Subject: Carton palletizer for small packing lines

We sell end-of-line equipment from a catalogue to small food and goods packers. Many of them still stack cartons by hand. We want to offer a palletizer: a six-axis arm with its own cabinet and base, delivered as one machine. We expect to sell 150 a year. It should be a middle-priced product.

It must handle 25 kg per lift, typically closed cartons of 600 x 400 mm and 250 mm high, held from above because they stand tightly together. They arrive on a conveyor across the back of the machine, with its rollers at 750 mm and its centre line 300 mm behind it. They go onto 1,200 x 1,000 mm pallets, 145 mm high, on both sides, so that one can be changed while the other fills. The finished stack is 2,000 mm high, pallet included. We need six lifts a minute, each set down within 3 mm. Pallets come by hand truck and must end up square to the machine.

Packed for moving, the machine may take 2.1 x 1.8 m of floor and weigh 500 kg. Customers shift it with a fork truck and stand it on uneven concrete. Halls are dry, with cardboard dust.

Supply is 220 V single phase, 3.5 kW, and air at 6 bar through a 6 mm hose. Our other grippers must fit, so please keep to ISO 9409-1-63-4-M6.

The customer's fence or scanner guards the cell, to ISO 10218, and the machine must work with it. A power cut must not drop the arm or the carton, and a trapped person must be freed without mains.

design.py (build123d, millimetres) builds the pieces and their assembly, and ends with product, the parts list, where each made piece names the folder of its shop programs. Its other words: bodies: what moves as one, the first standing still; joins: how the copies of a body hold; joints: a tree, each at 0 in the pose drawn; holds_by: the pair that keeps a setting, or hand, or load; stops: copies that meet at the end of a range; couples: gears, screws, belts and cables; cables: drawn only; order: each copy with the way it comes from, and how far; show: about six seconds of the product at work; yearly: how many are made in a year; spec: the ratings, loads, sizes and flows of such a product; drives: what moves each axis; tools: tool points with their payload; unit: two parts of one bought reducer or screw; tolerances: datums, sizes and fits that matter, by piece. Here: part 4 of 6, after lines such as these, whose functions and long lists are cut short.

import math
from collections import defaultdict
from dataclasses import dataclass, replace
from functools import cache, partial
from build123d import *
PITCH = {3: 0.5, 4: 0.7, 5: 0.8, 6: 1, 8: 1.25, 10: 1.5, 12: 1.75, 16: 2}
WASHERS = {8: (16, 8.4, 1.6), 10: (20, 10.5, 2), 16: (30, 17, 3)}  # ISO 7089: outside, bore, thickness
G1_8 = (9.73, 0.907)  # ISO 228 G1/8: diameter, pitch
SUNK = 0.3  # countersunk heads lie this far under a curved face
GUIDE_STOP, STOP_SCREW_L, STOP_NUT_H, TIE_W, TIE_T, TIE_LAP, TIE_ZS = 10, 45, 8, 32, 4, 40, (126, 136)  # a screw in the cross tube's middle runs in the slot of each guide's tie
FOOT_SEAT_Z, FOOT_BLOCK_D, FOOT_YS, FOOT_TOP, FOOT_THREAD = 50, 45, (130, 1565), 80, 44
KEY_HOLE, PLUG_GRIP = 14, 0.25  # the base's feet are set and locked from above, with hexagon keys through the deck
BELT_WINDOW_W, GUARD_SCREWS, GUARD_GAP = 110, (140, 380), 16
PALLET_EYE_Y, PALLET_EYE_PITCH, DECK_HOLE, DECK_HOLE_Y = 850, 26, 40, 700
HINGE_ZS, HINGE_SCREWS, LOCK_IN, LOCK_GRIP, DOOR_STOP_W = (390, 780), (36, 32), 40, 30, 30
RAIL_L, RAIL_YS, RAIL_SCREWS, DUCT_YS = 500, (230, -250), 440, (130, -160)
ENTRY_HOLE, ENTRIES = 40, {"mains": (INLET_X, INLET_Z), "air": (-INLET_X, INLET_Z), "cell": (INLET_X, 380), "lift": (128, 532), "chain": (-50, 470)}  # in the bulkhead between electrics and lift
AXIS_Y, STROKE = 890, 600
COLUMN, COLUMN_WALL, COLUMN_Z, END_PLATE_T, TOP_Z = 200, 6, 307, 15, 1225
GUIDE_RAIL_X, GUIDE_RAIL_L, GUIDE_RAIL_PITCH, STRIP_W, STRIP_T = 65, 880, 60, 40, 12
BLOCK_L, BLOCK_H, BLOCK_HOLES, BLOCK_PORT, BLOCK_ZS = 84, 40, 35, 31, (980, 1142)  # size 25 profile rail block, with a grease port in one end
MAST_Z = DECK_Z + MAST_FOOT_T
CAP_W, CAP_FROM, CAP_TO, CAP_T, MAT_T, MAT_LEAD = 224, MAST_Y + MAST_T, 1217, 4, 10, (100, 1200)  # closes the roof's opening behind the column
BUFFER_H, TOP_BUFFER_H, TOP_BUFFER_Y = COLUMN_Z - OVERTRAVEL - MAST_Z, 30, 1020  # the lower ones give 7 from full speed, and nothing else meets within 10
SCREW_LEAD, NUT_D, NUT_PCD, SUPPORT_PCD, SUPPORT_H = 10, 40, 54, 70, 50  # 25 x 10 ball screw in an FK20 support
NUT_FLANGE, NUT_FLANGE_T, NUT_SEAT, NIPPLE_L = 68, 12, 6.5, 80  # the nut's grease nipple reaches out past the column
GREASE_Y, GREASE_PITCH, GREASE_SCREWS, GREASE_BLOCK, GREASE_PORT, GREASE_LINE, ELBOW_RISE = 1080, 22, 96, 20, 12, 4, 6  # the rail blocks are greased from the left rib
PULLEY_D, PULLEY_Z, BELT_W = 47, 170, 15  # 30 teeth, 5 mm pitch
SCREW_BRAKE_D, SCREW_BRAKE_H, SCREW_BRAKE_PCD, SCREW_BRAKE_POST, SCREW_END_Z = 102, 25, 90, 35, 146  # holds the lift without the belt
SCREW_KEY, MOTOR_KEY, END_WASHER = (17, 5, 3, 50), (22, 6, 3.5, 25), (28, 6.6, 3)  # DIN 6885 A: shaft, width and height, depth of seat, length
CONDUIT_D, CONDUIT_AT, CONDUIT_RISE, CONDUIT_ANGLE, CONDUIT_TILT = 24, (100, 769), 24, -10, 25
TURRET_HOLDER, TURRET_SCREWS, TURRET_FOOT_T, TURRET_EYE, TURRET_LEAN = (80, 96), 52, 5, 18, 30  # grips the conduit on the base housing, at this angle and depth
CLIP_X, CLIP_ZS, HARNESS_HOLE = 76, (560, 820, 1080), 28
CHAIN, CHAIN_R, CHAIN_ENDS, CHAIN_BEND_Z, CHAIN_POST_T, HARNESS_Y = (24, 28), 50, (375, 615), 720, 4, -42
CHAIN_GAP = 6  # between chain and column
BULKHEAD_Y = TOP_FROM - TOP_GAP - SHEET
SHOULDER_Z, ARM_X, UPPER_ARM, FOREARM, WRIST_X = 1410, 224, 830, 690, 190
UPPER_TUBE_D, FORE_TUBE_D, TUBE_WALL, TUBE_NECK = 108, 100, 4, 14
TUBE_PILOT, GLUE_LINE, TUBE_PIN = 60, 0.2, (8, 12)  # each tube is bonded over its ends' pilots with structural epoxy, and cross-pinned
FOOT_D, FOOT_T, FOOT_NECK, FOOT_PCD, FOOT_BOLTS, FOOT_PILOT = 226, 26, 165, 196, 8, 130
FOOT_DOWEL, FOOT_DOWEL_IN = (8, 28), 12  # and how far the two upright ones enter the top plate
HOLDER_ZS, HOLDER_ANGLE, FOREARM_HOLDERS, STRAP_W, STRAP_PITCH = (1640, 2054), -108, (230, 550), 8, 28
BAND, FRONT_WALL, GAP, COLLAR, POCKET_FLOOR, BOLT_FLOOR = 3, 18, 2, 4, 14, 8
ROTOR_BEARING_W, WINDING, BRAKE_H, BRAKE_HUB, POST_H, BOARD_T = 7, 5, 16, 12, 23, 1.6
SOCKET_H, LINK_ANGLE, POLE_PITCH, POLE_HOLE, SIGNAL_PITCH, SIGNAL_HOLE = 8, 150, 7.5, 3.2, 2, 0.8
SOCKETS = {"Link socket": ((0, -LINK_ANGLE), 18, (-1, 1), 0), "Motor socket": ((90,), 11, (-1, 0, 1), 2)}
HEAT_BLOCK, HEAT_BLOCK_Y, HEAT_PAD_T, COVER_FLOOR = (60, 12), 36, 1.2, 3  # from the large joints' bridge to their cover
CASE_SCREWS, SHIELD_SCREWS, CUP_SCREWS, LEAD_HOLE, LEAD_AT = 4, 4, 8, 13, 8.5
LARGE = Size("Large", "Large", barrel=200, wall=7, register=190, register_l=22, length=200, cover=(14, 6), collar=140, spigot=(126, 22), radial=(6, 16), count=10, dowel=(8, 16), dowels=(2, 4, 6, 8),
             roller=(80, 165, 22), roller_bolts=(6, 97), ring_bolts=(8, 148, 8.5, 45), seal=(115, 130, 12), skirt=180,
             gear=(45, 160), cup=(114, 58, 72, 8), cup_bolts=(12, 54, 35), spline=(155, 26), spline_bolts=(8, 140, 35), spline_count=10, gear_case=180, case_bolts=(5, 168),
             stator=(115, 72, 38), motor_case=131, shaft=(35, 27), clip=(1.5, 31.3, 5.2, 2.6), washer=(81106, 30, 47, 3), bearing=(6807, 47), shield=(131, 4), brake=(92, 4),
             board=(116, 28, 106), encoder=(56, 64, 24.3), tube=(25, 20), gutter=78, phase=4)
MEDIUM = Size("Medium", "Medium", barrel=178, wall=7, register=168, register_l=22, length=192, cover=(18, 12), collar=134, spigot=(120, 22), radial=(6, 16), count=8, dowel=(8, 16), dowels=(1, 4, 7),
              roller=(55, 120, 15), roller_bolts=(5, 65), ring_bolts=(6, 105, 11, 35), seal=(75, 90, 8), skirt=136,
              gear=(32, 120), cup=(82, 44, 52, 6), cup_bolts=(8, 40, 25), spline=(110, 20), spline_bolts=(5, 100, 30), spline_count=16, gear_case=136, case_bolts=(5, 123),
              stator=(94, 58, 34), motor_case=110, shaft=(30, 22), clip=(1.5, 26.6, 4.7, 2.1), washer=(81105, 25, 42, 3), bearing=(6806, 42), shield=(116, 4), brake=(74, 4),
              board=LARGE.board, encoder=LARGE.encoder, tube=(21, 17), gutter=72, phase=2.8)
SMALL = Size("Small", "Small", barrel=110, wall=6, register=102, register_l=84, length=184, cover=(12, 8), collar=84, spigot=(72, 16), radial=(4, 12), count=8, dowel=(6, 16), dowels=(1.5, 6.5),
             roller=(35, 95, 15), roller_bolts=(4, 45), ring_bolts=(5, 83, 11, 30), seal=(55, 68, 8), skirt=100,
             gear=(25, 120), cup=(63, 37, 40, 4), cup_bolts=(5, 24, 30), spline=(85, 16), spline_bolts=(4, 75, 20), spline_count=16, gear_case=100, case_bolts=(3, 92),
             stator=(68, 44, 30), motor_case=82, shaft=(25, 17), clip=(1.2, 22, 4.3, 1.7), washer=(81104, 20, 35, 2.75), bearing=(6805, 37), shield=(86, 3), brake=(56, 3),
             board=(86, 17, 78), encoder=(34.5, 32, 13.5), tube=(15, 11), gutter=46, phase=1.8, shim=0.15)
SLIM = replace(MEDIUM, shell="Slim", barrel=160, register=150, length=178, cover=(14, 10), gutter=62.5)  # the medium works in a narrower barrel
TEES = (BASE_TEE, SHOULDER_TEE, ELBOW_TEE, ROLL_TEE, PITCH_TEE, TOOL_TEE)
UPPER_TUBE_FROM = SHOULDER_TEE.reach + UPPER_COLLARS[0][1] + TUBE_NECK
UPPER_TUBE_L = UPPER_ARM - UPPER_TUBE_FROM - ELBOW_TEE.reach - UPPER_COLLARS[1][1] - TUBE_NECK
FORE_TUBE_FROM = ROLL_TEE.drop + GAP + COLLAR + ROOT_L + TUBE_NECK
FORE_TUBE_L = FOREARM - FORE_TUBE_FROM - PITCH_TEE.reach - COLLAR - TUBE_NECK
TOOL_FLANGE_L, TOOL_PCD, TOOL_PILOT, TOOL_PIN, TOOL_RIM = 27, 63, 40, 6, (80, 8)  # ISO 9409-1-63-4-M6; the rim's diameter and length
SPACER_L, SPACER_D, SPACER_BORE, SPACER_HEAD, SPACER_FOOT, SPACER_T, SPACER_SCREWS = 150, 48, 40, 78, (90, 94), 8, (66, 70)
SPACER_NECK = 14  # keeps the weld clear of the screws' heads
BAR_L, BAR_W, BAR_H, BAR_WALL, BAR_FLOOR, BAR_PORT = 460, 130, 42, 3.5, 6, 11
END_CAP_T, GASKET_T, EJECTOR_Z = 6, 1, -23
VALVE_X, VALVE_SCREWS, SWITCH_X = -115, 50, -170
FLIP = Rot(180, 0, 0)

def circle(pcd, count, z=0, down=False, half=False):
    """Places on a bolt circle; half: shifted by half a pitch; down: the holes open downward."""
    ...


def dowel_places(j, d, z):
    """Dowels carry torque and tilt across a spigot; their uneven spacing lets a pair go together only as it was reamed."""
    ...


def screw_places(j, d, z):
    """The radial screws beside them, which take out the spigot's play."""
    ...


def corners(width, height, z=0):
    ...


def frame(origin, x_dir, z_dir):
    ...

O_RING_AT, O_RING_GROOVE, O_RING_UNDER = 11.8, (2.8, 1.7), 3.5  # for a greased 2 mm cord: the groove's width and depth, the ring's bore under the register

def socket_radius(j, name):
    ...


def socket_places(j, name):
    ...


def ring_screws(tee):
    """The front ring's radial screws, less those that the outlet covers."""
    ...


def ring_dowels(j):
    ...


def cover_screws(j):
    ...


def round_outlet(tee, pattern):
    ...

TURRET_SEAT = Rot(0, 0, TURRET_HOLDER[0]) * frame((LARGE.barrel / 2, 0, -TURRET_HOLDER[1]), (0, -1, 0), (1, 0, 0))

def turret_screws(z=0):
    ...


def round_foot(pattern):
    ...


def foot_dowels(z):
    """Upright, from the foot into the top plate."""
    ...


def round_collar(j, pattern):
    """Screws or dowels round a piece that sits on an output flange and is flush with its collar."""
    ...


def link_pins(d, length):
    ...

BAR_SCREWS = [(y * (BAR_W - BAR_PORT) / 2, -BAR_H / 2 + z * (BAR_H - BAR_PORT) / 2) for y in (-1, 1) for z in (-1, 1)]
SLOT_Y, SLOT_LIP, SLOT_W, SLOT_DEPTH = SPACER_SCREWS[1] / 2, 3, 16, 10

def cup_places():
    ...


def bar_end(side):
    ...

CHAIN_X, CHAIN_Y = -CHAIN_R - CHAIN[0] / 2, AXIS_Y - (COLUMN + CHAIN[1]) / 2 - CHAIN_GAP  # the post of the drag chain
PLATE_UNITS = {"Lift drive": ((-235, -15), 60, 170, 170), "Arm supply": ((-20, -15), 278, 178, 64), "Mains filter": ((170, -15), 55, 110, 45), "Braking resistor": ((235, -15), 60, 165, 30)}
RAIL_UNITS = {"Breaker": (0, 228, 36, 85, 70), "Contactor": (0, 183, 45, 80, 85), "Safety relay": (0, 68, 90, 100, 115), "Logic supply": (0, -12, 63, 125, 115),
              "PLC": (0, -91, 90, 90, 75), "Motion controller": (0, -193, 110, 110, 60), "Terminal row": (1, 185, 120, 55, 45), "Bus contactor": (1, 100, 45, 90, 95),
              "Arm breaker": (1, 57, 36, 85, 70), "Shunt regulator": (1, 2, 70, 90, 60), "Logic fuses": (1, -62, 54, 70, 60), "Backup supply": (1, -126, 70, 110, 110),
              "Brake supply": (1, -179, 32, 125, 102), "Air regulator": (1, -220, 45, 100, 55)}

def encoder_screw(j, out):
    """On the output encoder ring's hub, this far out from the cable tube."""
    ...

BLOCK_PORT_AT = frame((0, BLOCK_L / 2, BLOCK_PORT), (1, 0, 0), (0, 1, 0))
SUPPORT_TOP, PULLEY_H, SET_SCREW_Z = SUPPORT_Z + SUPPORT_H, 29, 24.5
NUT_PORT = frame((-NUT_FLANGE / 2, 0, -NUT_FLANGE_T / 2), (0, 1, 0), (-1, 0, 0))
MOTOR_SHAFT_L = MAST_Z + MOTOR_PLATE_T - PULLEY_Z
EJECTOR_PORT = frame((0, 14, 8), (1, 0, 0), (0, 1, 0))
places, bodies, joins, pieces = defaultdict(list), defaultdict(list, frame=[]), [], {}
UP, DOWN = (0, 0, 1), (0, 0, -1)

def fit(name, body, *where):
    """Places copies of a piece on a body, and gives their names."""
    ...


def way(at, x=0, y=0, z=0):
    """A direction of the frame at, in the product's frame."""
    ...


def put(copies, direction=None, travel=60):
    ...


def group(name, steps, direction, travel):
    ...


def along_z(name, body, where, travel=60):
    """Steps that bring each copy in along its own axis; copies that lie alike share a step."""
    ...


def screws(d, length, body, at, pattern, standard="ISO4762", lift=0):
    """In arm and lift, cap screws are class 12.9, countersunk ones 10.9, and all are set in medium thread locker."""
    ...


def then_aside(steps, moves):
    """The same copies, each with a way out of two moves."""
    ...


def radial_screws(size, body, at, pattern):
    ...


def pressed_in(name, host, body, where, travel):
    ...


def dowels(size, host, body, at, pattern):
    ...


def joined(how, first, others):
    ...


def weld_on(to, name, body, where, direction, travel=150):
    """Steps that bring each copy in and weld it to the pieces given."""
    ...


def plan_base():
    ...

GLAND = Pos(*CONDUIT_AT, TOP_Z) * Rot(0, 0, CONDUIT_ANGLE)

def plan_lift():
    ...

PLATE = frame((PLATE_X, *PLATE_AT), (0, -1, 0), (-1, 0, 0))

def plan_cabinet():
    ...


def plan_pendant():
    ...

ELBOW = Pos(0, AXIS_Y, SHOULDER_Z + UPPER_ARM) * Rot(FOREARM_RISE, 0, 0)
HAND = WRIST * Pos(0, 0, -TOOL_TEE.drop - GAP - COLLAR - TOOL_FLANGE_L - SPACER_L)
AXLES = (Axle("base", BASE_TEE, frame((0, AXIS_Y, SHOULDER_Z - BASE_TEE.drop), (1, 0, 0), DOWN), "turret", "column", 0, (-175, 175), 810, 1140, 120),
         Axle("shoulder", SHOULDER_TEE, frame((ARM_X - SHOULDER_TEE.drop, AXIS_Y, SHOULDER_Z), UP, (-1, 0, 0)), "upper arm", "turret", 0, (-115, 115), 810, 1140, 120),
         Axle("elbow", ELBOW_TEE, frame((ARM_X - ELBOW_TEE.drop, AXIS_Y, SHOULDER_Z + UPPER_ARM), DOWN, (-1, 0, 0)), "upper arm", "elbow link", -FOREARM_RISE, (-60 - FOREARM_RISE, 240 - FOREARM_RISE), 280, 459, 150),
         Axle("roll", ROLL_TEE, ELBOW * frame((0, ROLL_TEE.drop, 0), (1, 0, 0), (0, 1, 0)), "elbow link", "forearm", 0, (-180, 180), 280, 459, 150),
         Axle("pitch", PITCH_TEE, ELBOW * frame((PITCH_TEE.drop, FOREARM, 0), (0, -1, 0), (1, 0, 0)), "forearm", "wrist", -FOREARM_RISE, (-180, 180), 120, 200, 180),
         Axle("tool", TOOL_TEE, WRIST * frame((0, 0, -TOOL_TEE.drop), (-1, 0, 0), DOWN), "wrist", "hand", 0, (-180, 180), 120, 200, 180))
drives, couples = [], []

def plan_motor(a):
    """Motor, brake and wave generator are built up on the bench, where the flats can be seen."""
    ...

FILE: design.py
def plan_board(a):
    j, at, rear = a.tee.size, a.at, way(a.at, z=-1)
    posts, tube_end = circle(j.board[2], 3, -j.shield_back, down=True, half=True), at * Pos(0, 0, -j.tube_back)
    board = fit("Small drive board" if j is SMALL else "Large drive board", a.housing, a.board)
    sockets = [copy for name in SOCKETS for copy in fit(name, a.housing, *(a.board * spot for spot in socket_places(j, name)))]
    joined("solder", board, sockets)
    steps = along_z("Board post", a.housing, [at * post for post in posts], 10) + group(f"{a.name} board", put(board) + put(sockets, rear), rear, 30)
    steps += screws(3, 8, a.housing, at, posts, lift=POST_H + BOARD_T) + put(fit(f"{j.name} output encoder ring", a.output, tube_end), rear)
    steps += screws(3, 4, a.output, tube_end, [encoder_screw(j, 4)], "ISO4026")
    if j is LARGE:
        below = board
        for name, up in (("Heat pad", 0), ("Heat block", HEAT_PAD_T), ("Heat pad", HEAT_PAD_T + j.heat_block)):
            layer = fit(name, a.housing, a.board * Pos(0, HEAT_BLOCK_Y, -up) * FLIP)
            joined("glue", below, layer)
            steps, below = steps + put(layer, rear, 30), layer
    return steps


def plan_joint(a):
    """The cartridge is built from its front ring backward, and then slides into its housing. Registers and sockets get a non-setting sealant."""
    j, at, out = a.tee.size, a.at, a.out
    front, rear, back = way(at, z=1), way(at, z=-1), lambda depth: at * Pos(0, 0, -depth)
    fixed = lambda name, where=at: fit(f"{j.name} {name}", a.housing, where)
    turning = lambda name, where=out: fit(f"{j.name} {name}", a.output, where)
    ring, seal, flange, tube = fit(f"{j.shell} front ring", a.housing, at), fixed("output seal", back(BAND)), turning("output flange"), turning("cable tube")
    thread, pcd, seat, length = j.ring_bolts
    steps = put(ring) + put(seal, rear) + put(fixed("roller outer ring", back(FRONT_WALL)) + turning("roller inner ring", out * Pos(0, 0, -FRONT_WALL)), rear) + put(fixed("gear case"), rear)
    steps += screws(thread, length, a.housing, at, circle(pcd, j.count, -seat))
    steps += group(f"{a.name} output", put(flange) + put(tube, rear), front, j.tube_back + 5) + screws(j.roller_bolts[0], 40, a.output, out, circle(j.roller_bolts[1], j.count, BOLT_FLOOR))
    cup, v_ring = turning("flexspline"), turning("tube seal", back(j.shaft_front))
    if j.shim:
        steps += put(turning("friction shim", out * Pos(0, 0, -j.hub_back)), rear, j.tube_back)  # laid dry; the compound goes on the pilot and round its rim
    steps += put(cup + fixed("circular spline"), rear, j.tube_back) + put(v_ring, rear, j.tube_back)
    steps += screws(j.spline_bolts[0], j.spline_bolts[2], a.housing, at, circle(j.spline_bolts[1], j.spline_count, -j.spline_seat, down=True, half=True))
    steps += screws(j.cup_bolts[0], j.cup_bolts[2], a.output, out, circle(j.cup_bolts[1], CUP_SCREWS, -POCKET_FLOOR))
    wave, motor = plan_motor(a)  # its shaft is turned as the wave generator enters the cup
    case_screws = circle(j.case_bolts[1], CASE_SCREWS, -j.gear_back - 6, down=True, half=True)
    steps += motor + then_aside(screws(j.case_bolts[0], 16, a.housing, at, case_screws), [[way(at, z=-18), way(at * spot, x=40)] for spot in case_screws]) + plan_board(a)
    steps += pressed_in(f"{j.name} tube bush", tube[0], a.output, [back(POCKET_FLOOR + 1), back(j.tube_back) * FLIP], 10)
    joins.extend([[ring[0], seal[0], "press"], [tube[0], v_ring[0], "press"]])
    joined("glue", flange, tube + cup)  # retaining compound, which also keeps the grease from the screw holes
    couples.append({"follows": a.rotor, "drive": a.name, "ratio": j.gear[1] if a.backward else -j.gear[1], "between": wave + cup, "unit": True})
    housing = fit(f"{a.tee.name} housing", a.housing, at)
    steps = put(housing) + group(f"{a.name} cartridge", steps, front, j.length) + dowels(j.dowel, housing[0], a.housing, at, ring_dowels(j))
    return steps + radial_screws(j.radial, a.housing, at, ring_screws(a.tee))


def plan_link(link, at, d, length, *ends):
    """A tube with its two finished ends, each a name and a place. They are bonded in a jig that holds both spigots in line; no heat reaches them."""
    body = link.lower()
    tube = fit(f"{link} tube", body, at)
    steps = put(tube)
    for side, (name, where) in zip((-1, 1), ends):
        end = fit(name, body, where)
        joined("glue", tube, end)
        steps += put(end, way(at, z=side), TUBE_PILOT + 10)
    return steps + pressed_in(f"{link} pin", tube[0], body, [at * spot * Pos(0, 0, -SUNK - TUBE_PIN[1]) for spot in link_pins(d, length)], 15)


def plan_gripper(tool):
    flange_at = tool.out * Pos(0, 0, GAP + COLLAR)
    spacer_at, valve_at = flange_at * Pos(0, 0, TOOL_FLANGE_L), HAND * Pos(VALVE_X, SLOT_Y)
    flange, pin = fit("Tool flange", "hand", flange_at), fit("Tool pin", "hand", spacer_at * Pos(TOOL_PCD / 2, 0, -7))
    joined("press", flange, pin)
    tube = fit("Spacer tube", "hand", spacer_at * Pos(0, 0, SPACER_T + SPACER_NECK))
    spacer = put(tube) + weld_on(tube, "Spacer head", "hand", [spacer_at], UP)[1] + weld_on(tube, "Spacer foot", "hand", [HAND], DOWN)[1]
    head = put(flange) + put(pin, DOWN) + group("spacer", spacer, DOWN, 30)
    flange_screws_at = circle(TOOL_PCD, 4, SPACER_T, half=True)
    head += then_aside(screws(6, 16, "hand", spacer_at, flange_screws_at), [[way(spacer_at, z=20), way(spacer_at * at, x=60)] for at in flange_screws_at])
    bolts, valve_bolts = [HAND * at for at in corners(*SPACER_SCREWS)], [valve_at * Pos(side * VALVE_SCREWS / 2) for side in (-1, 1)]
    steps = put(fit("Gripper bar", "hand", HAND))
    for at in sorted(bolts + valve_bolts, key=lambda at: at.position.X):
        steps += put(fit("Slot nut", "hand", at), (1, 0, 0), BAR_L)
    for side, cap in ((-1, "Ejector cap"), (1, "End cap")):
        end = HAND * bar_end(side)
        steps += along_z("Cap gasket", "hand", [end]) + along_z(cap, "hand", [end * Pos(0, 0, GASKET_T)])
        steps += screws(5, 20, "hand", end, [Pos(y, z, GASKET_T + END_CAP_T) for y, z in BAR_SCREWS], "ISO7380")
    ejector_at = HAND * bar_end(-1) * Pos(0, EJECTOR_Z, GASKET_T + END_CAP_T)
    steps += along_z("Ejector", "hand", [ejector_at], 110) + along_z("Air fitting", "hand", [ejector_at * EJECTOR_PORT])
    steps += along_z("Suction cup", "hand", [HAND * at for at in cup_places()]) + along_z("Vacuum switch", "hand", [HAND * Pos(SWITCH_X, 0)])
    steps += along_z("Valve box", "hand", [valve_at]) + screws(6, 16, "hand", Pos(), valve_bolts, lift=8)
    steps += group("tool head", head, UP, 40) + screws(6, 16, "hand", Pos(), bolts, lift=SPACER_T)
    return group("gripper", steps, DOWN, 40) + close_collar(tool, flange[0])


def close_collar(a, host):
    j, at = a.tee.size, a.out * Pos(0, 0, GAP + COLLAR)
    return dowels(j.dowel, host, a.output, at, round_collar(j, dowel_places)) + radial_screws(j.radial, a.output, at, round_collar(j, screw_places))


def close_socket(a):
    j, host = a.tee.size, f"{a.tee.name} housing-1"
    return dowels(j.dowel, host, a.housing, a.at, round_outlet(a.tee, dowel_places)) + radial_screws(j.radial, a.housing, a.at, round_outlet(a.tee, screw_places))


UPPER_TUBE = Pos(ARM_X, AXIS_Y, SHOULDER_Z + UPPER_TUBE_FROM)
FORE_TUBE = ELBOW * frame((0, FORE_TUBE_FROM, 0), (1, 0, 0), (0, 1, 0))
UPPER_HOLDERS = [Pos(ARM_X, AXIS_Y, z) * Rot(0, 0, HOLDER_ANGLE) for z in HOLDER_ZS]
FORE_HOLDERS = [ELBOW * frame((0, y, 0), UP, (0, 1, 0)) for y in FOREARM_HOLDERS]


def plan_arm():
    base, shoulder, elbow, roll, pitch, tool = AXLES
    joint = lambda a, **direction: group(f"{a.name} joint", plan_joint(a), way(a.at, **direction), 50)
    foot_at = Pos(0, AXIS_Y, TOP_Z)
    steps = along_z("Conduit gland", "column", [GLAND]) + along_z("Arm foot", "column", [foot_at]) + dowels(FOOT_DOWEL, "Top plate-1", "column", foot_at, foot_dowels(FOOT_DOWEL[1] - FOOT_DOWEL_IN))
    steps += screws(12, 40, "column", foot_at, circle(FOOT_PCD, FOOT_BOLTS, FOOT_T, half=True))
    steps += joint(base, z=-1) + dowels(FOOT_DOWEL, "Arm foot-1", "column", foot_at, round_foot(dowel_places)) + radial_screws((6, 30), "column", foot_at, round_foot(screw_places))
    steps += joint(shoulder, z=-1) + close_socket(base)
    upper = plan_link("Upper arm", UPPER_TUBE, UPPER_TUBE_D, UPPER_TUBE_L, ("Shoulder end", shoulder.outlet), ("Elbow end", elbow.outlet))
    steps += group("upper arm", upper, UP, 50) + close_socket(shoulder) + joint(elbow, x=-1) + close_socket(elbow) + joint(roll, x=-1) + close_socket(roll)
    fore = plan_link("Forearm", FORE_TUBE, FORE_TUBE_D, FORE_TUBE_L, ("Forearm root", roll.out * Pos(0, 0, GAP + COLLAR)), ("Wrist end", pitch.outlet))
    steps += group("forearm", fore, way(FORE_TUBE, z=1), 50) + close_collar(roll, "Forearm root-1")
    steps += joint(pitch, x=-1) + close_socket(pitch) + joint(tool, x=-1) + close_socket(tool) + plan_gripper(tool)
    for a in AXLES:
        j, rear = a.tee.size, way(a.at, z=-1)
        at = a.at * Pos(0, 0, -j.barrel_back)
        cover = put(fit(f"{j.shell} cover", a.housing, at)) + put(fit(f"{j.shell} cover seal", a.housing, at * Pos(0, 0, O_RING_AT)), way(a.at, z=1), 20)
        steps += group(f"{a.name} cover", cover, rear, 40) + radial_screws((3, 8), a.housing, a.at, cover_screws(j))
    for link, where in (("Upper arm", UPPER_HOLDERS), ("Forearm", FORE_HOLDERS)):
        for at in where:
            holder, straps = fit(f"{link} holder", link.lower(), at), fit(f"{link} strap", link.lower(), *(at * Pos(0, 0, side * STRAP_PITCH / 2) for side in (-1, 1)))
            joined("clamp", [f"{link} tube-1"], straps)
            joined("clamp", holder, straps)
            steps += put(holder, way(at, x=1)) + [{"put": straps, "in_place": "wound"}]
    return steps + along_z("Turret holder", "turret", [base.at * TURRET_SEAT]) + screws(4, 12, "turret", base.at * TURRET_SEAT, turret_screws(TURRET_FOOT_T))


order = plan_base() + plan_lift() + plan_cabinet() + plan_arm() + plan_pendant()


# ================================================================ what each piece is
def made(material, finish, *names, threads=()):
    for name in names:
        pieces[name] = {"folder": name.lower().replace(" ", "_"), "material": material, "finish": finish, **({"threads": list(threads)} if threads else {})}


def bought(what, finish, **more):
    """A bought part or unit; parts maps each of its pieces to its grams, or to its grams and own finish."""
    for name, grams in more.pop("parts").items():
        grams, look = grams if isinstance(grams, tuple) else (grams, finish)
        pieces[name] = {"bought": what, "finish": look, "grams": grams, **more}


def thread(male, d, z0, z1, pitch=None, spots=(Pos(),)):
    return [{"male": male, "d": d, "pitch": pitch or PITCH[d], "from": list((at * Pos(0, 0, z0)).position), "to": list((at * Pos(0, 0, z1)).position)} for at in spots]


GREEN, ORANGE, WHITE, BLACK = "#12695f paint", "#ee4a1e paint", "#ecebe6 paint", "#1c1d21 paint"
STEEL, ALUMINIUM = "mild steel S235", "aluminium 6061-T6"
made(STEEL, GREEN, "Deck", "Mast pad", "Side beam", "Front plate", "Cross tube", "Rear plate", "Foot block", "Fork pocket", "Sole plate", "Cross face", "Cross end", "Toe wall", "Toe lid")
made(STEEL, ORANGE, "Guide arm", "Guide leg", "Guide sole", "Guide pad", "Guide tie")
made(STEEL, WHITE, "Mast foot", "Mast web", "Mast rib", "Mast cap", "Stop lug", "Column tube", "Rail strip", "Column sole")
made(STEEL, BLACK, "Top plate")
made(STEEL, "zinc steel", "Motor plate", "Chain post", "Left anchor plate", "Right anchor plate")
made("steel DC01", WHITE, "Right side", "Left side", "Cabinet front", "Cabinet back", "Cabinet top", "Bulkhead", "Door", "Door stop", "Hatch", "Lift panel", "Isolator tray", "Column skirt", "Pendant holder")
made("galvanised steel DX51D", "zinc steel", "Mounting plate", "Belt guard")
made("aluminium A356", BLACK, *(f"{tee.name} housing" for tee in TEES))
made(ALUMINIUM, BLACK, "Arm foot", "Forearm root", "Forearm tube", "Wrist end", "Tool flange")
made(ALUMINIUM, WHITE, "Upper arm tube", "Shoulder end", "Elbow end")
made(ALUMINIUM, "anodised aluminium", "Spacer head", "Spacer tube", "Spacer foot", "End cap", "Ejector cap")
made(ALUMINIUM, "aluminium", "Heat block")
made("aluminium 6063-T6", "anodised aluminium", "Gripper bar")
made("rubber NBR", "black rubber", "Cap gasket")
made("FR4", "green plastic", "Large drive board", "Small drive board")

# Of each size of joint: motor N m and A, brake N m, and grams of roller bearing, reducer, motor and brake. Each motor is wound for its axes' top speed.
for j, rpm, rated, amps, torque, roller, reducer, motor, brake in ((LARGE, 3200, 6.4, 40, 8, 2600, 2300, 1500, 700), (MEDIUM, 3000, 3, 18, 4, 1000, 890, 900, 430), (SMALL, 3600, 1.27, 9, 1.3, 620, 420, 360, 200)):
    parts = lambda grams, **shares: {f"{j.name} {name.replace('_', ' ')}": round(grams * share) for name, share in shares.items()}
    made("aluminium 7075-T6", "black anodised aluminium", f"{j.name} output flange")
    made(ALUMINIUM, "aluminium", *(f"{j.name} {name}" for name in ("gear case", "motor case", "end shield", "cable tube")))
    made("alloy steel 42CrMo4", "blackened steel", f"{j.name} rotor shaft")
    bought("crossed roller bearing {} x {} x {}, sealed, with mounting holes for M{} inside and M{} outside".format(*j.roller, j.roller_bolts[0], j.ring_bolts[0]), "steel", material="bearing steel 100Cr6", parts=parts(roller, roller_outer_ring=0.62, roller_inner_ring=0.38))
    pieces[f"{j.name} roller inner ring"]["threads"] = thread(False, j.roller_bolts[0], 0, -j.roller[2], spots=circle(j.roller_bolts[1], j.count))
    bought("strain wave reducer, cup set size {}, {}:1, with clamp ring tapped M{} on {}".format(*j.gear, *j.cup_bolts), "steel", material="alloy steel 42CrMo4", parts=parts(reducer, circular_spline=0.5, wave_generator=0.33, flexspline=0.17))
    pieces[f"{j.name} flexspline"]["threads"] = thread(False, j.cup_bolts[0], 0, -j.cup[3] - 8, spots=circle(j.cup_bolts[1], CUP_SCREWS, -j.hub_back))
    bought(f"frameless servo motor {j.stator[0]} mm, 48 V {round(rated * rpm * math.pi / 30, -1):.0f} W, {rated} N m at {rpm} rpm and {amps} A, with thermistor", "copper", parts=parts(motor, stator=0.72, rotor=0.28))
    pieces[f"{j.name} rotor"]["finish"] = "steel"
    bought(f"ball bearing {j.bearing[0]}-2RS, {j.shaft[0]} x {j.bearing[1]} x {ROTOR_BEARING_W}", "steel", material="bearing steel 100Cr6", parts=parts(0.6 * j.bearing[1], bearing_outer_ring=0.6, bearing_inner_ring=0.4))
    bought(f"spring-applied holding brake {torque} N m, 48 V 10 W", "blackened steel", parts=parts(brake, brake=0.85, brake_disc=0.15))
    nonius = "magnetic nonius encoder ring {} outside, {} pole pairs".format(*j.encoder)
    bought(f"{nonius}, on a steel carrier, bore {j.shaft[0] - 2}", "dark grey plastic", parts=parts(0.9 * j.encoder[0], motor_encoder_ring=1))
    bought(f"{nonius}, on a steel hub, bore {j.tube[0] - 1}", "dark grey plastic", parts=parts(1.1 * j.encoder[0], output_encoder_ring=1), threads=thread(False, 3, 0, -4.5, spots=[encoder_screw(j, 4.5)]))
    bought(f"circlip DIN 471, {j.shaft[0] - 2} x {j.clip[0]}", "blackened steel", material="spring steel", parts=parts(0.1 * j.shaft[0], circlip=1))
    bought(f"split edge bush for a {j.tube[1]} bore", "white plastic", material="acetal (POM)", parts=parts(1, tube_bush=1))
    bought(f"wave washer for a {j.bearing[1]} bearing, 3 high when free", "blackened steel", material="spring steel", parts=parts(2, wave_washer=1))
    bought(f"V-ring seal for a {j.tube[0]} shaft", "black rubber", material="rubber NBR", parts=parts(1, tube_seal=1))
    bought("shaft washer WS {}, {} x {} x {}, hardened and ground".format(*j.washer), "steel", material="bearing steel 100Cr6", parts=parts(0.5 * j.washer[2], seal_washer=1))
    bought("radial shaft seal {} x {} x {}".format(*j.seal), "black rubber", material="rubber NBR", parts=parts(0.3 * j.seal[1], output_seal=1))
    bought(f"radial shaft seal {j.shaft[0]} x {j.shaft[0] + 7} x 4", "black rubber", material="rubber NBR", parts=parts(3, motor_seal=1))
for j in (LARGE, MEDIUM, SLIM, SMALL):
    made(ALUMINIUM, BLACK, f"{j.shell} front ring", f"{j.shell} cover")
    pieces[f"{j.shell} cover seal"] = {"bought": f"ORING {j.register - O_RING_UNDER}x2", "material": "rubber NBR"}

PANEL_THREAD = thread(True, 22, 0, -14, 1.5)
bought(f"diamond-coated friction shim {SMALL.cup_bore} x {SMALL.roller[0]} x {SMALL.shim}, for a strain wave cup", "steel", material="spring steel", parts={"Small friction shim": 0.6})
bought(f"hexagon standoff M3 x {POST_H}, male and female", "brass", parts={"Board post": 4}, threads=thread(True, 3, 0, -6) + thread(False, 3, POST_H, POST_H - 8))

bought("board socket, 2 x 70 A and 4 signal poles, with keyed single plugs that latch", "#e8c520 plastic", parts={"Link socket": 7})
bought("board socket, 3 x 70 A and 4 poles for brake and thermistor, with keyed single plugs that latch", "black plastic", parts={"Motor socket": 10})
bought("self-adhesive thermal gap pad {} x {} x 1.5, insulating".format(*HEAT_BLOCK), "light grey plastic", material="silicone", parts={"Heat pad": 3})
for d, length in (LARGE.dowel, SMALL.dowel, FOOT_DOWEL):
    bought(f"hardened dowel with extracting thread, ISO 8735, {d} m6 x {length}", "blackened steel", material="bearing steel 100Cr6", parts={f"Dowel {d}x{length}": round(0.005 * d * d * length)})
for link, paint in (("Upper arm", WHITE), ("Forearm", BLACK)):
    pieces[f"{link} pin"] = {"bought": "ISO2338 {}x{}".format(*TUBE_PIN), "finish": paint}
bought("levelling foot M16, pad 70 with a non-slip rubber sole, hexagon socket in the stem", "zinc steel", parts={"Levelling foot": 330}, threads=thread(True, 16, 24, FOOT_TOP))
bought("hollow jam screw M16 x 8", "blackened steel", parts={"Foot jam screw": 6}, threads=thread(True, 16, 0, 8))
bought(f"rubber blanking plug for a {KEY_HOLE} hole", "#12695f rubber", material="rubber EPDM", parts={"Deck plug": 1})
bought(f"rubber blanking plug for a {ENTRY_HOLE} hole", "black rubber", material="rubber EPDM", parts={"Bulkhead plug": 6})
bought("brass cap for the screw holes of a size 25 rail", "brass", material="brass C360", parts={"Rail plug": 2.4})
bought("photoelectric sensor 24 V 0.5 W, range 300", "black plastic", parts={"Pallet sensor": 25})
bought(f"profile rail size 25 x {GUIDE_RAIL_L}", "steel", parts={"Guide rail": 2900})
bought("linear guide block size 25, recirculating balls", "steel", parts={"Rail block": 510}, threads=thread(False, 6, 0, -10, spots=corners(BLOCK_HOLES, BLOCK_HOLES, BLOCK_H)) + thread(False, 6, 0, -7, spots=[BLOCK_PORT_AT]))
bought(f"push-in elbow M6 for a {GREASE_LINE} mm grease line", "brass", parts={"Grease elbow": 12}, threads=thread(True, 6, 0, -5))
bought(f"grease nipple block, four nipples DIN 71412 with push-in ports for {GREASE_LINE} mm lines", "aluminium", parts={"Grease block": 130})
bought(f"extended grease nipple DIN 71412, M6 x {NIPPLE_L}", "zinc steel", parts={"Nut nipple": 30}, threads=thread(True, 6, 0, -5))
bought(f"ball screw 25 x {SCREW_LEAD} with flanged nut, end machined with a keyseat", "steel", parts={"Ball screw": 2850, "Ball nut": 600})
pieces["Ball screw"]["threads"] = thread(True, 20, PULLEY_Z + PULLEY_H, MAST_Z + 2, 1) + thread(False, 6, SCREW_END_Z, SCREW_END_Z + 15)
pieces["Ball nut"]["threads"] = thread(False, 6, 0, -7, spots=[NUT_PORT])
bought("spring-applied safety brake 8 N m, 24 V 20 W, with a two-channel encoder", "blackened steel", parts={"Screw brake": 1150, "Screw brake hub": 180})
bought(f"hexagon standoff M6 x {SCREW_BRAKE_POST}, male and female", "zinc steel", parts={"Brake post": 23}, threads=thread(True, 6, 0, -12) + thread(False, 6, SCREW_BRAKE_POST, SCREW_BRAKE_POST - 14))
bought("shaft end washer {} x {} x {}".format(*END_WASHER), "zinc steel", parts={"Shaft end washer": 14})
bought("fixed bearing unit FK20, paired angular contact ball bearings", "blackened steel", parts={"Screw support": 950, "Support inner ring": 200})
bought("precision lock nut M20 x 1", "blackened steel", parts={"Screw lock nut": 55}, threads=thread(False, 20, 0, -12, 1))
bought("AC servo motor 130 frame, 220 V 1 kW, 4.8 N m, with brake and absolute encoder", "black paint", parts={"Lift motor": 6300, "Lift motor shaft": (1900, "steel")})
pieces["Lift motor shaft"]["threads"] = thread(False, 6, -MOTOR_SHAFT_L, 15 - MOTOR_SHAFT_L)
for name, (bore, side, _, length) in (("Screw", SCREW_KEY), ("Motor", MOTOR_KEY)):
    bought(f"toothed pulley HTD 5M, 30 teeth, bore {bore} with keyway", "aluminium", parts={f"{name} pulley": 95}, threads=thread(False, 5, 19, bore / 2, spots=[frame((0, 0, SET_SCREW_Z), UP, (1, 0, 0))]))
    bought(f"parallel key DIN 6885 A {side} x {side} x {length}", "steel", material=STEEL, parts={f"{name} key": round(0.0076 * side * side * length)})
bought("toothed belt HTD 700-5M-15", "black rubber", material="rubber CR", parts={"Lift belt": 40})
bought(f"polyurethane buffer 50 x {BUFFER_H}, M10", "#d9a520 rubber", material="TPU", parts={"Lower buffer": 150}, threads=thread(True, 10, 0, -12))
bought(f"polyurethane buffer 30 x {TOP_BUFFER_H}, M8", "#d9a520 rubber", material="TPU", parts={"Upper buffer": 32}, threads=thread(True, 8, 0, -12))
bought("inductive proximity sensor M12, range 4, 24 V 0.3 W", "steel", parts={"Limit switch": 25}, threads=thread(True, 12, 0, -15, 1))
for name in ("Fixed chain end", "Moving chain end"):
    bought(f"{name.lower()} for a drag chain 20 x 24", "black plastic", material="PA6", parts={name: 10})
bought(f"swivelling elbow gland M20 for {CONDUIT_D} mm conduit", "black plastic", parts={"Conduit gland": 35}, threads=thread(True, 20, 0, -13, 1.5))
bought(f"screw-on clamp for {CONDUIT_D} mm corrugated conduit, with saddle", "black plastic", material="PA6", parts={"Turret holder": 15})
for link, tube in (("Upper arm", UPPER_TUBE_D), ("Forearm", FORE_TUBE_D)):
    bought(f"conduit holder with saddle for a {tube} tube", "black plastic", material="PA6", parts={f"{link} holder": 15})
    bought(f"band clip {STRAP_W} x 0.7, coated steel, for a {tube} tube", "black paint", material="stainless steel 304", flexible=True, parts={f"{link} strap": 15})
for name, length in (("Guard spacer", GUARD_GAP), ("Chain spacer", CHAIN_GAP)):
    bought(f"spacer bush 10 x 5.3 x {length}", "zinc steel", parts={name: round(0.44 * length, 1)})
bought(f"cable grommet for a {LEAD_HOLE} hole", "black rubber", material="rubber NBR", parts={"Lead bush": 0.3})
for name, d, grams in (("Deck grommet", DECK_HOLE, 5), ("Column grommet", HARNESS_HOLE, 5), ("Bulkhead grommet", ENTRY_HOLE, 4)):
    bought(f"cable grommet for a {d} hole", "black rubber", material="rubber NBR", parts={name: grams})
bought("screw-on cable clip 15 x 7.5", "black plastic", material="PA6", parts={"Cable clip": 2})
bought("self-adhesive safety edge, 24 V, made up as a frame", "black rubber", material="rubber EPDM", parts={"Safety edge": 130})
bought(f"self-adhesive switching mat, 24 V, {MAT_T} thick, made to size", "black rubber", material="rubber EPDM", parts={"Switching mat": 300})
bought("earth weld stud M6 with nut and tag", "copper", material=STEEL, parts={"Earth stud": 10})
bought(f"hexagon weld nut DIN 929 M{GUIDE_STOP}", GREEN, material=STEEL, parts={"Stop nut": 10}, threads=thread(False, GUIDE_STOP, 0, STOP_NUT_H))
bought("weld standoff M6 x 22", "steel", material=STEEL, parts={"Plate stud": 17}, threads=thread(False, 6, 0, -14))
bought("DIN rail 35 x 7.5", "zinc steel", parts={"DIN rail": 170})
bought("slotted wiring duct 40 x 60", "grey plastic", parts={"Wire duct": 200})
for name, what, finish, grams in (("Breaker", "circuit breaker 2 pole C20 230 V", "white plastic", 240), ("Contactor", "contactor 25 A 230 V with auxiliary and mirror contacts, coil 24 V", "dark grey plastic", 380),
                                  ("Bus contactor", "DC contactor 80 A 60 V with mirror contact and precharge resistor, coil 24 V", "dark grey plastic", 450),
                                  ("Backup supply", "DC UPS 24 V 10 A with battery start and a 64 Wh battery", "aluminium", 1200), ("Brake supply", "DC/DC converter 24 V to 48 V 120 W", "aluminium", 510),
                                  ("Arm breaker", "hydraulic-magnetic DC breaker 2 pole 32 A 80 V, which opens within 2 s at 62 A", "white plastic", 240), ("Logic fuses", "five fuse terminals 24 V, one 8 A and four 4 A, time-lag", "grey plastic", 100),
                                  ("Safety relay", "configurable two-channel safety relay 24 V 8 W, 24 inputs, with CANopen Safety and a speed and zone monitor for seven axes", "yellow plastic", 450),
                                  ("Logic supply", "power supply 230 V to 24 V 240 W", "aluminium", 1000),
                                  ("PLC", "PLC 24 V 6 W, 16 inputs, 12 outputs", "light grey plastic", 400), ("Motion controller", "robot motion controller 24 V 15 W, 7 axes", "dark grey paint", 800),
                                  ("Terminal row", "terminal blocks 100 A with earth terminals", "grey plastic", 600), ("Shunt regulator", "shunt regulator 48 V 80 A", "black plastic", 300),
                                  ("Air regulator", "air filter regulator G1/4, 6 bar", "grey plastic", 280)):
    bought(f"{what}, with spring clip for the rail", finish, parts={name: grams})
bought("servo drive 220 V 1 kW, with 24 V logic feed, 48 V battery input, braking resistor, brake output and safe torque off", "dark grey plastic", parts={"Lift drive": 1500})
bought("power supply 230 V to 48 V 3000 W", "aluminium", parts={"Arm supply": 4000})
bought("mains filter 230 V 20 A", "steel", parts={"Mains filter": 450})
bought("braking resistor 0.68 ohm, aluminium cased", "aluminium", parts={"Braking resistor": 550})
for name, what, finish in (("Mode switch", "selector switch", "black plastic"), ("Start button", "push button, green", "#1f8a62 plastic"), ("Reset button", "push button, yellow", "#d8cf3a plastic"),
                           ("Halt button", "push button, red", "#b82a36 plastic"), ("Emergency stop", "emergency stop button, two channels", "#a81c28 plastic"), ("Pendant plug", "panel socket with 19-pole plug", "black plastic"),
                           ("Service port", "USB service socket with cap", "black plastic"), ("Mains gland", "cable gland with strain relief", "black plastic"), ("Air inlet", "bulkhead air fitting for 6 mm hose", "steel"),
                           ("Isolator knob", "isolator handle", "#a81c28 plastic"), ("Release button", "push button, black, hold to run, three contacts", "black plastic"), ("Network port", "RJ45 socket with cap", "black plastic"),
                           ("Guard socket", "keyed 8-pole panel socket with cap", "black plastic"), ("Stop socket", "keyed 4-pole panel socket with cap", "black plastic"),
                           ("Conveyor socket", "keyed 12-pole panel socket with cap", "black plastic")):
    bought(f"{what}, M22", finish, parts={name: 45}, threads=PANEL_THREAD)
bought("main isolator switch 2 pole 230 V 25 A", "grey plastic", parts={"Isolator": 140}, threads=thread(False, 22, 0, -14, 1.5))
bought("ring nut M22 x 1.5", "black plastic", parts={"Ring nut": 3}, threads=thread(False, 22, 0, 6, 1.5))
for name, what, finish in (("Legend plate", "legend plate 30 x 44", "black plastic"), ("Stop plate", "emergency stop plate 60", "#e0b81e plastic"), ("Isolator plate", "isolator plate 64 x 64", "#e0a01e plastic"), ("Socket plate", "socket plate 55 x 55", "grey plastic")):
    bought(what, finish, parts={name: 6})
bought("filter fan 148 x 148, 24 V 6 W", "#a9a8b0 plastic", material="ABS", parts={"Fan grille": 110, "Fan": (260, "black plastic")})
bought("outlet filter 148 x 148", "#a9a8b0 plastic", material="ABS", parts={"Outlet grille": 110})
bought("cabinet hinge 50 x 53", "black paint", parts={"Hinge wall leaf": 50, "Hinge door leaf": 40})
bought("quarter-turn lock M22", "chrome", parts={"Lock body": 30, "Lock core": 20})
pieces["Lock body"]["threads"], pieces["Lock core"]["threads"] = PANEL_THREAD, thread(False, 5, -LOCK_GRIP - 2.9, 6 - LOCK_GRIP)
bought("ramped cam for a quarter-turn lock", "zinc steel", parts={"Lock cam": 22})
bought("teach pendant 24 V 8 W with 7 inch screen, enabling switch and emergency stop", "#1a2029 plastic",
       parts={"Pendant": 1300, "Pendant screen": (60, "#8794a3 plastic"), "Pendant key": (0.3, "white plastic"), "Pendant mode key": (0.3, "#3558a8 plastic"), "Pendant lamp": (0.1, "light grey plastic"),
              "Pendant wheel": (15, "aluminium"), "Pendant stop": (15, "#a81c28 plastic"), "Pendant key switch": (15, "black plastic")})
bought("bellows suction cup 40, G1/8 stem with check valve", "black rubber", material="rubber NBR", parts={"Suction cup": 20}, threads=thread(True, G1_8[0], 0, -BAR_FLOOR, G1_8[1]))
bought("multi-stage vacuum ejector M20 with silencer, 6 bar, 340 l/min", "black plastic", parts={"Ejector": 70},
       threads=thread(True, 20, 0, -END_CAP_T, 1.5) + thread(False, G1_8[0], 0, -7, G1_8[1], [EJECTOR_PORT]))
bought("push-in air fitting G1/8 for 6 mm hose", "#3fa58a plastic", parts={"Air fitting": 6}, threads=thread(True, G1_8[0], 0, -5, G1_8[1]))
bought("solenoid valve 3/2, 24 V 2 W, normally open, with conduit entry", "dark grey plastic", parts={"Valve box": 140})
bought("vacuum switch G1/8, 24 V 0.5 W", "black plastic", parts={"Vacuum switch": 30}, threads=thread(True, G1_8[0], 0, -5, G1_8[1]))
bought("T-slot nut M6, slot 8", "zinc steel", parts={"Slot nut": 13}, threads=thread(False, 6, -0.5, 0.5 - SLOT_DEPTH))
pieces.update({f"Washer M{d}": {"bought": f"ISO7089 M{d}"} for d in WASHERS})
pieces.update({"Guide lock nut": {"bought": "ISO4032 M10"}, "Chain nut": {"bought": "ISO4032 M5"}, "Foot nut": {"bought": "ISO4032 M16"}, "Clinch nut": {"bought": "CLINCH M5"}, "Tool pin": {"bought": f"ISO2338 {TOOL_PIN}x14"}})


# ================================================================ cables
BEND, LOOP = 4, 3.2  # radius of a bend, in diameters: usually, and under a joint's cover
RED, BLUE, BROWN, EARTH, GREY, DARK, HOSE = "#c0281e plastic", "#2a5fc0 plastic", "#6b4226 plastic", "#9bb82e plastic", "grey plastic", "black rubber", "#3a8fd0 plastic"


def on(body, at, *spots):
    """Corners of a cable's way, given in the frame at, and fast to a body; a fourth number is a corner's radius."""
    return [(body, (at * Pos(*spot[:3])).position, *spot[3:]) for spot in spots]


def drawn(d, finish, through):
    return {"d": d, "finish": finish, "through": [[body, [round(v, 2) for v in p], [round(v, 4) for v in along.normalized()]] for body, p, along in through]}


def cable(d, finish, way):
    """Straight from corner to corner, and bent round each."""
    through = [(*way[0][:2], way[1][1] - way[0][1])]
    for k in range(1, len(way) - 1):
        body, p, *radius = way[k]
        before, after = p - way[k - 1][1], way[k + 1][1] - p
        turn = math.radians(before.get_angle(after))
        cut = min((radius or [BEND * d])[0] * math.tan(turn / 2), before.length / (1 if k == 1 else 2), after.length / (1 if k == len(way) - 2 else 2))
        u, v = before.normalized(), after.normalized()
        middle = p + (v - u).normalized() * cut * math.tan(turn / 4) if cut > 1 else p
        through += [(body, p - u * cut, u), (body, middle, u + v), (body, p + v * cut, v)] if cut > 1 else [(body, p, u + v)]
    through.append((*way[-1][:2], way[-1][1] - way[-2][1]))
    return drawn(d, finish, [p for p, before in zip(through, [None] + through) if not before or (p[1] - before[1]).length > 0.5])


def hanging(d, finish, way):
    """A free curve through the points; a point may bring its own direction."""
    ahead = [(b[1] - a[1]).normalized() for a, b in zip(way, way[1:])]
    return drawn(d, finish, [(body, p, Vector(given[0]) if given else before + after) for (body, p, *given), before, after in zip(way, ahead[:1] + ahead, ahead + ahead[-1:])])


def fast(body, at, *ends):
    """A point on the axis of the frame at, with the way that the cable runs there."""
    return [(body, (at * Pos(0, 0, z)).position, way(at, z=sign)) for z, sign in ends]


# In the arm: points are (radius, sideways, -depth) in a joint's frame; k is -1 for 48 V, 0 for the signal cable and 1 for 0 V
THICK, THIN, SIGNAL = 4, 3.3, 3  # 6 mm2, 4 mm2 and 4 x 0.25 mm2, all finely stranded for twisting


def socket_loop(j, d, start, end):
    """From a plug at (radius, sideways) over to another such place."""
    top = j.board_back + SOCKET_H
    return [(*start, -top), (*start, -top - LOOP * d, LOOP * d), (*end, -top - LOOP * d, LOOP * d)]


def bundled(d, k):
    """Three wires lie in a triangle."""
    return (-0.3 * d, 0.55 * d * k) if k else (0.6 * d, 0)


def by_shaft(a, d, k):
    """From the far link socket through the hollow shaft."""
    j, far = a.tee.size, a.at * Rot(0, 0, -LINK_ANGLE)
    return on(a.housing, far, *socket_loop(j, d, (socket_radius(j, "Link socket"), k * POLE_PITCH), bundled(d, k))) + on(a.output, far, (*bundled(d, k), -POCKET_FLOOR))


def by_outlet(a, d, k):
    """From the near link socket along the housing's wall into the outlet."""
    j, drop, y = a.tee.size, a.tee.drop, 1.1 * d * k
    beside = j.gear_case / 2 + 8
    out = {"base": [(j.gutter, drop + 50), (beside, drop + 30), (beside, drop)], "shoulder": [(j.gutter, drop + 26)], "elbow": [(j.gutter, drop + 26)],
           "pitch": [(j.gutter, drop + 14), (a.tee.reach + 30, drop + 14)]}.get(a.name, [(j.gutter, drop)])
    return on(a.housing, a.at, *socket_loop(j, d, (socket_radius(j, "Link socket"), k * POLE_PITCH), (j.gutter, y)), *((r, y, -depth) for r, depth in out))


def motor_leads(a):
    """Three phases, the thermistor's pair and the brake's."""
    j, at, plug = a.tee.size, a.at * Rot(0, 0, 90), SOCKETS["Motor socket"][3] * POLE_PITCH
    r, stator, depth = socket_radius(j, "Motor socket"), j.stator[0] / 2 - 2, j.case_back - LEAD_AT
    lead = lambda d, finish, start, beside, end: cable(d, finish, on(a.housing, at, *socket_loop(j, d, start, beside), (*beside, end[2]), end))
    phases = [lead(j.phase, finish, (r, k * POLE_PITCH), (j.gutter - 0.2 * j.phase * abs(k), y), (stator, y, -depth - deeper))
              for k, finish in zip((-1, 0, 1), (RED, BLUE, BROWN)) for deeper, y in [bundled(j.phase, k)]]
    thermistor = lead(1.2, GREY, (r + 1, plug), (j.gutter, 0), (stator, 0, j.phase - depth))
    turn = math.atan2(plug, r)
    slant = lambda radius: (radius * math.cos(turn), radius * math.sin(turn))
    return phases + [thermistor, lead(1.4, GREY, (r, plug), slant(j.gutter), (*slant(j.brake[0] / 2), -j.shield_back - 6))]


def link(d, first, second):
    """48 V, 0 V and the signal cable; first and second give the two halves of the way, each from its own socket."""
    flip = 1 if (first(d, 1)[-1][1] - first(d, -1)[-1][1]).dot(second(d, 1)[-1][1] - second(d, -1)[-1][1]) > 0 else -1
    return [cable(size, finish, first(d, k) + second(d, flip * k)[::-1]) for k, size, finish in ((-1, d, RED), (0, SIGNAL, GREY), (1, d, DARK))]


def arm_cables():
    base, shoulder, elbow, roll, pitch, tool = ({"shaft": partial(by_shaft, a), "outlet": partial(by_outlet, a)} for a in AXLES)
    into_forearm = lambda d, k: roll["shaft"](d, k) + on("forearm", AXLES[3].at * Rot(0, 0, -LINK_ANGLE), (*bundled(d, k), 80))
    hops = ((THICK, base["outlet"], shoulder["shaft"]), (THIN, shoulder["outlet"], elbow["outlet"]), (THIN, elbow["shaft"], roll["outlet"]), (THIN, into_forearm, pitch["outlet"]), (THIN, pitch["shaft"], tool["outlet"]))
    return [lead for hop in hops for lead in link(*hop)] + [lead for a in AXLES for lead in motor_leads(a)]


# In the cabinet: each wire takes the next free terminal of its unit, and the next free lane of the duct beside it
taken = defaultdict(int)


def next_free(key):
    taken[key] += 1
    return taken[key] - 1


def terminal(name, side=None):
    """Duct and place on the plate; side 1 is a plate unit's upper end, -1 its lower."""
    k = next_free((name, side))
    if name.startswith("Contactor") or name in RAIL_UNITS:
        rail, x, width, height, depth = RAIL_UNITS[name.rstrip(" 12")]
        row, k = divmod(k, int((width - 10) / 5.5) + 1)
        return rail, (x - width * name.endswith("2") + width / 2 - 5 - 5.5 * k, RAIL_YS[rail] + (2 * rail - 1) * (height / 2 - 6 - 4 * row), 0.65 * depth - 2)
    (x, y), width, height, depth = PLATE_UNITS[name]
    return int(side < 0), (x + width / 2 - 9 - 7 * k, y + side * (height / 2 - 10), depth + 9)


def lane(duct):
    k = next_free(duct)
    return DUCT_YS[duct] + 6 * (k % 5 - 2), 10 + 6 * (k // 5 % 7)


def into(spot, y, z):
    top = max(spot[2] + 24, 90)
    return [spot, (*spot[:2], top), (spot[0], y, top), (spot[0], y, z)]


def riser(end):
    """A place beyond the ducts' front end, 1, or their rear end, -1."""
    return end * (RAIL_L / 2 + 22 + 6 * (next_free(("riser", end)) % 5))


def wire(d, finish, first, second):
    """From unit to unit: (name,) or (name, side)."""
    (duct, a), (other, b) = terminal(*first), terminal(*second)
    if duct == other and abs(a[0] - b[0]) < 12 * d:
        top = max(a[2], b[2]) + BEND * d + 6 * (next_free("bridge") % 4)
        return cable(d, finish, on("frame", PLATE, a, (*a[:2], top), (*b[:2], top), b))
    here = lane(duct)
    there, x = (here, None) if duct == other else (lane(other), riser(1 if a[0] + b[0] > 0 else -1))
    return cable(d, finish, on("frame", PLATE, *into(a, *here), *([(x, *here), (x, *there)] if x else []), *into(b, *there)[::-1]))


def leaving(unit, end):
    """The way from a unit along its duct, and out at one end."""
    duct, spot = terminal(*unit)
    here = lane(duct)
    return on("frame", PLATE, *into(spot, *here), (riser(end), *here))


def lead(d, finish, unit, end, *spots):
    """From a unit, up or down beyond the ducts' end to the height of the first spot, and on through the spots."""
    first = leaving(unit, end)
    corner, spots = first[-1][1], [Vector(spot) for spot in spots]
    return cable(d, finish, first + on("frame", Pos(), *([(corner.X, corner.Y, spots[0].Z)] if min(abs(corner.Z - spots[0].Z), math.hypot(corner.X - spots[0].X, corner.Y - spots[0].Y)) > 10 * d else []), *map(tuple, spots)))


def through_chain(unit, out, y):
    """From a unit through the drag chain to the column; out and y are its place in the chain's section."""
    r, y, z = CHAIN_R + out, CHAIN_Y + y, ENTRIES["chain"][1] - 1.6 * y
    return leaving(unit, -1) + on("frame", Pos(), (-r, BULKHEAD_Y - 45, z), (-r, y, z), (-r, y, CHAIN_BEND_Z + r, r), (r, y, CHAIN_BEND_Z + r, r)) + on("column", Pos(), (r, y, CHAIN_ENDS[0]))
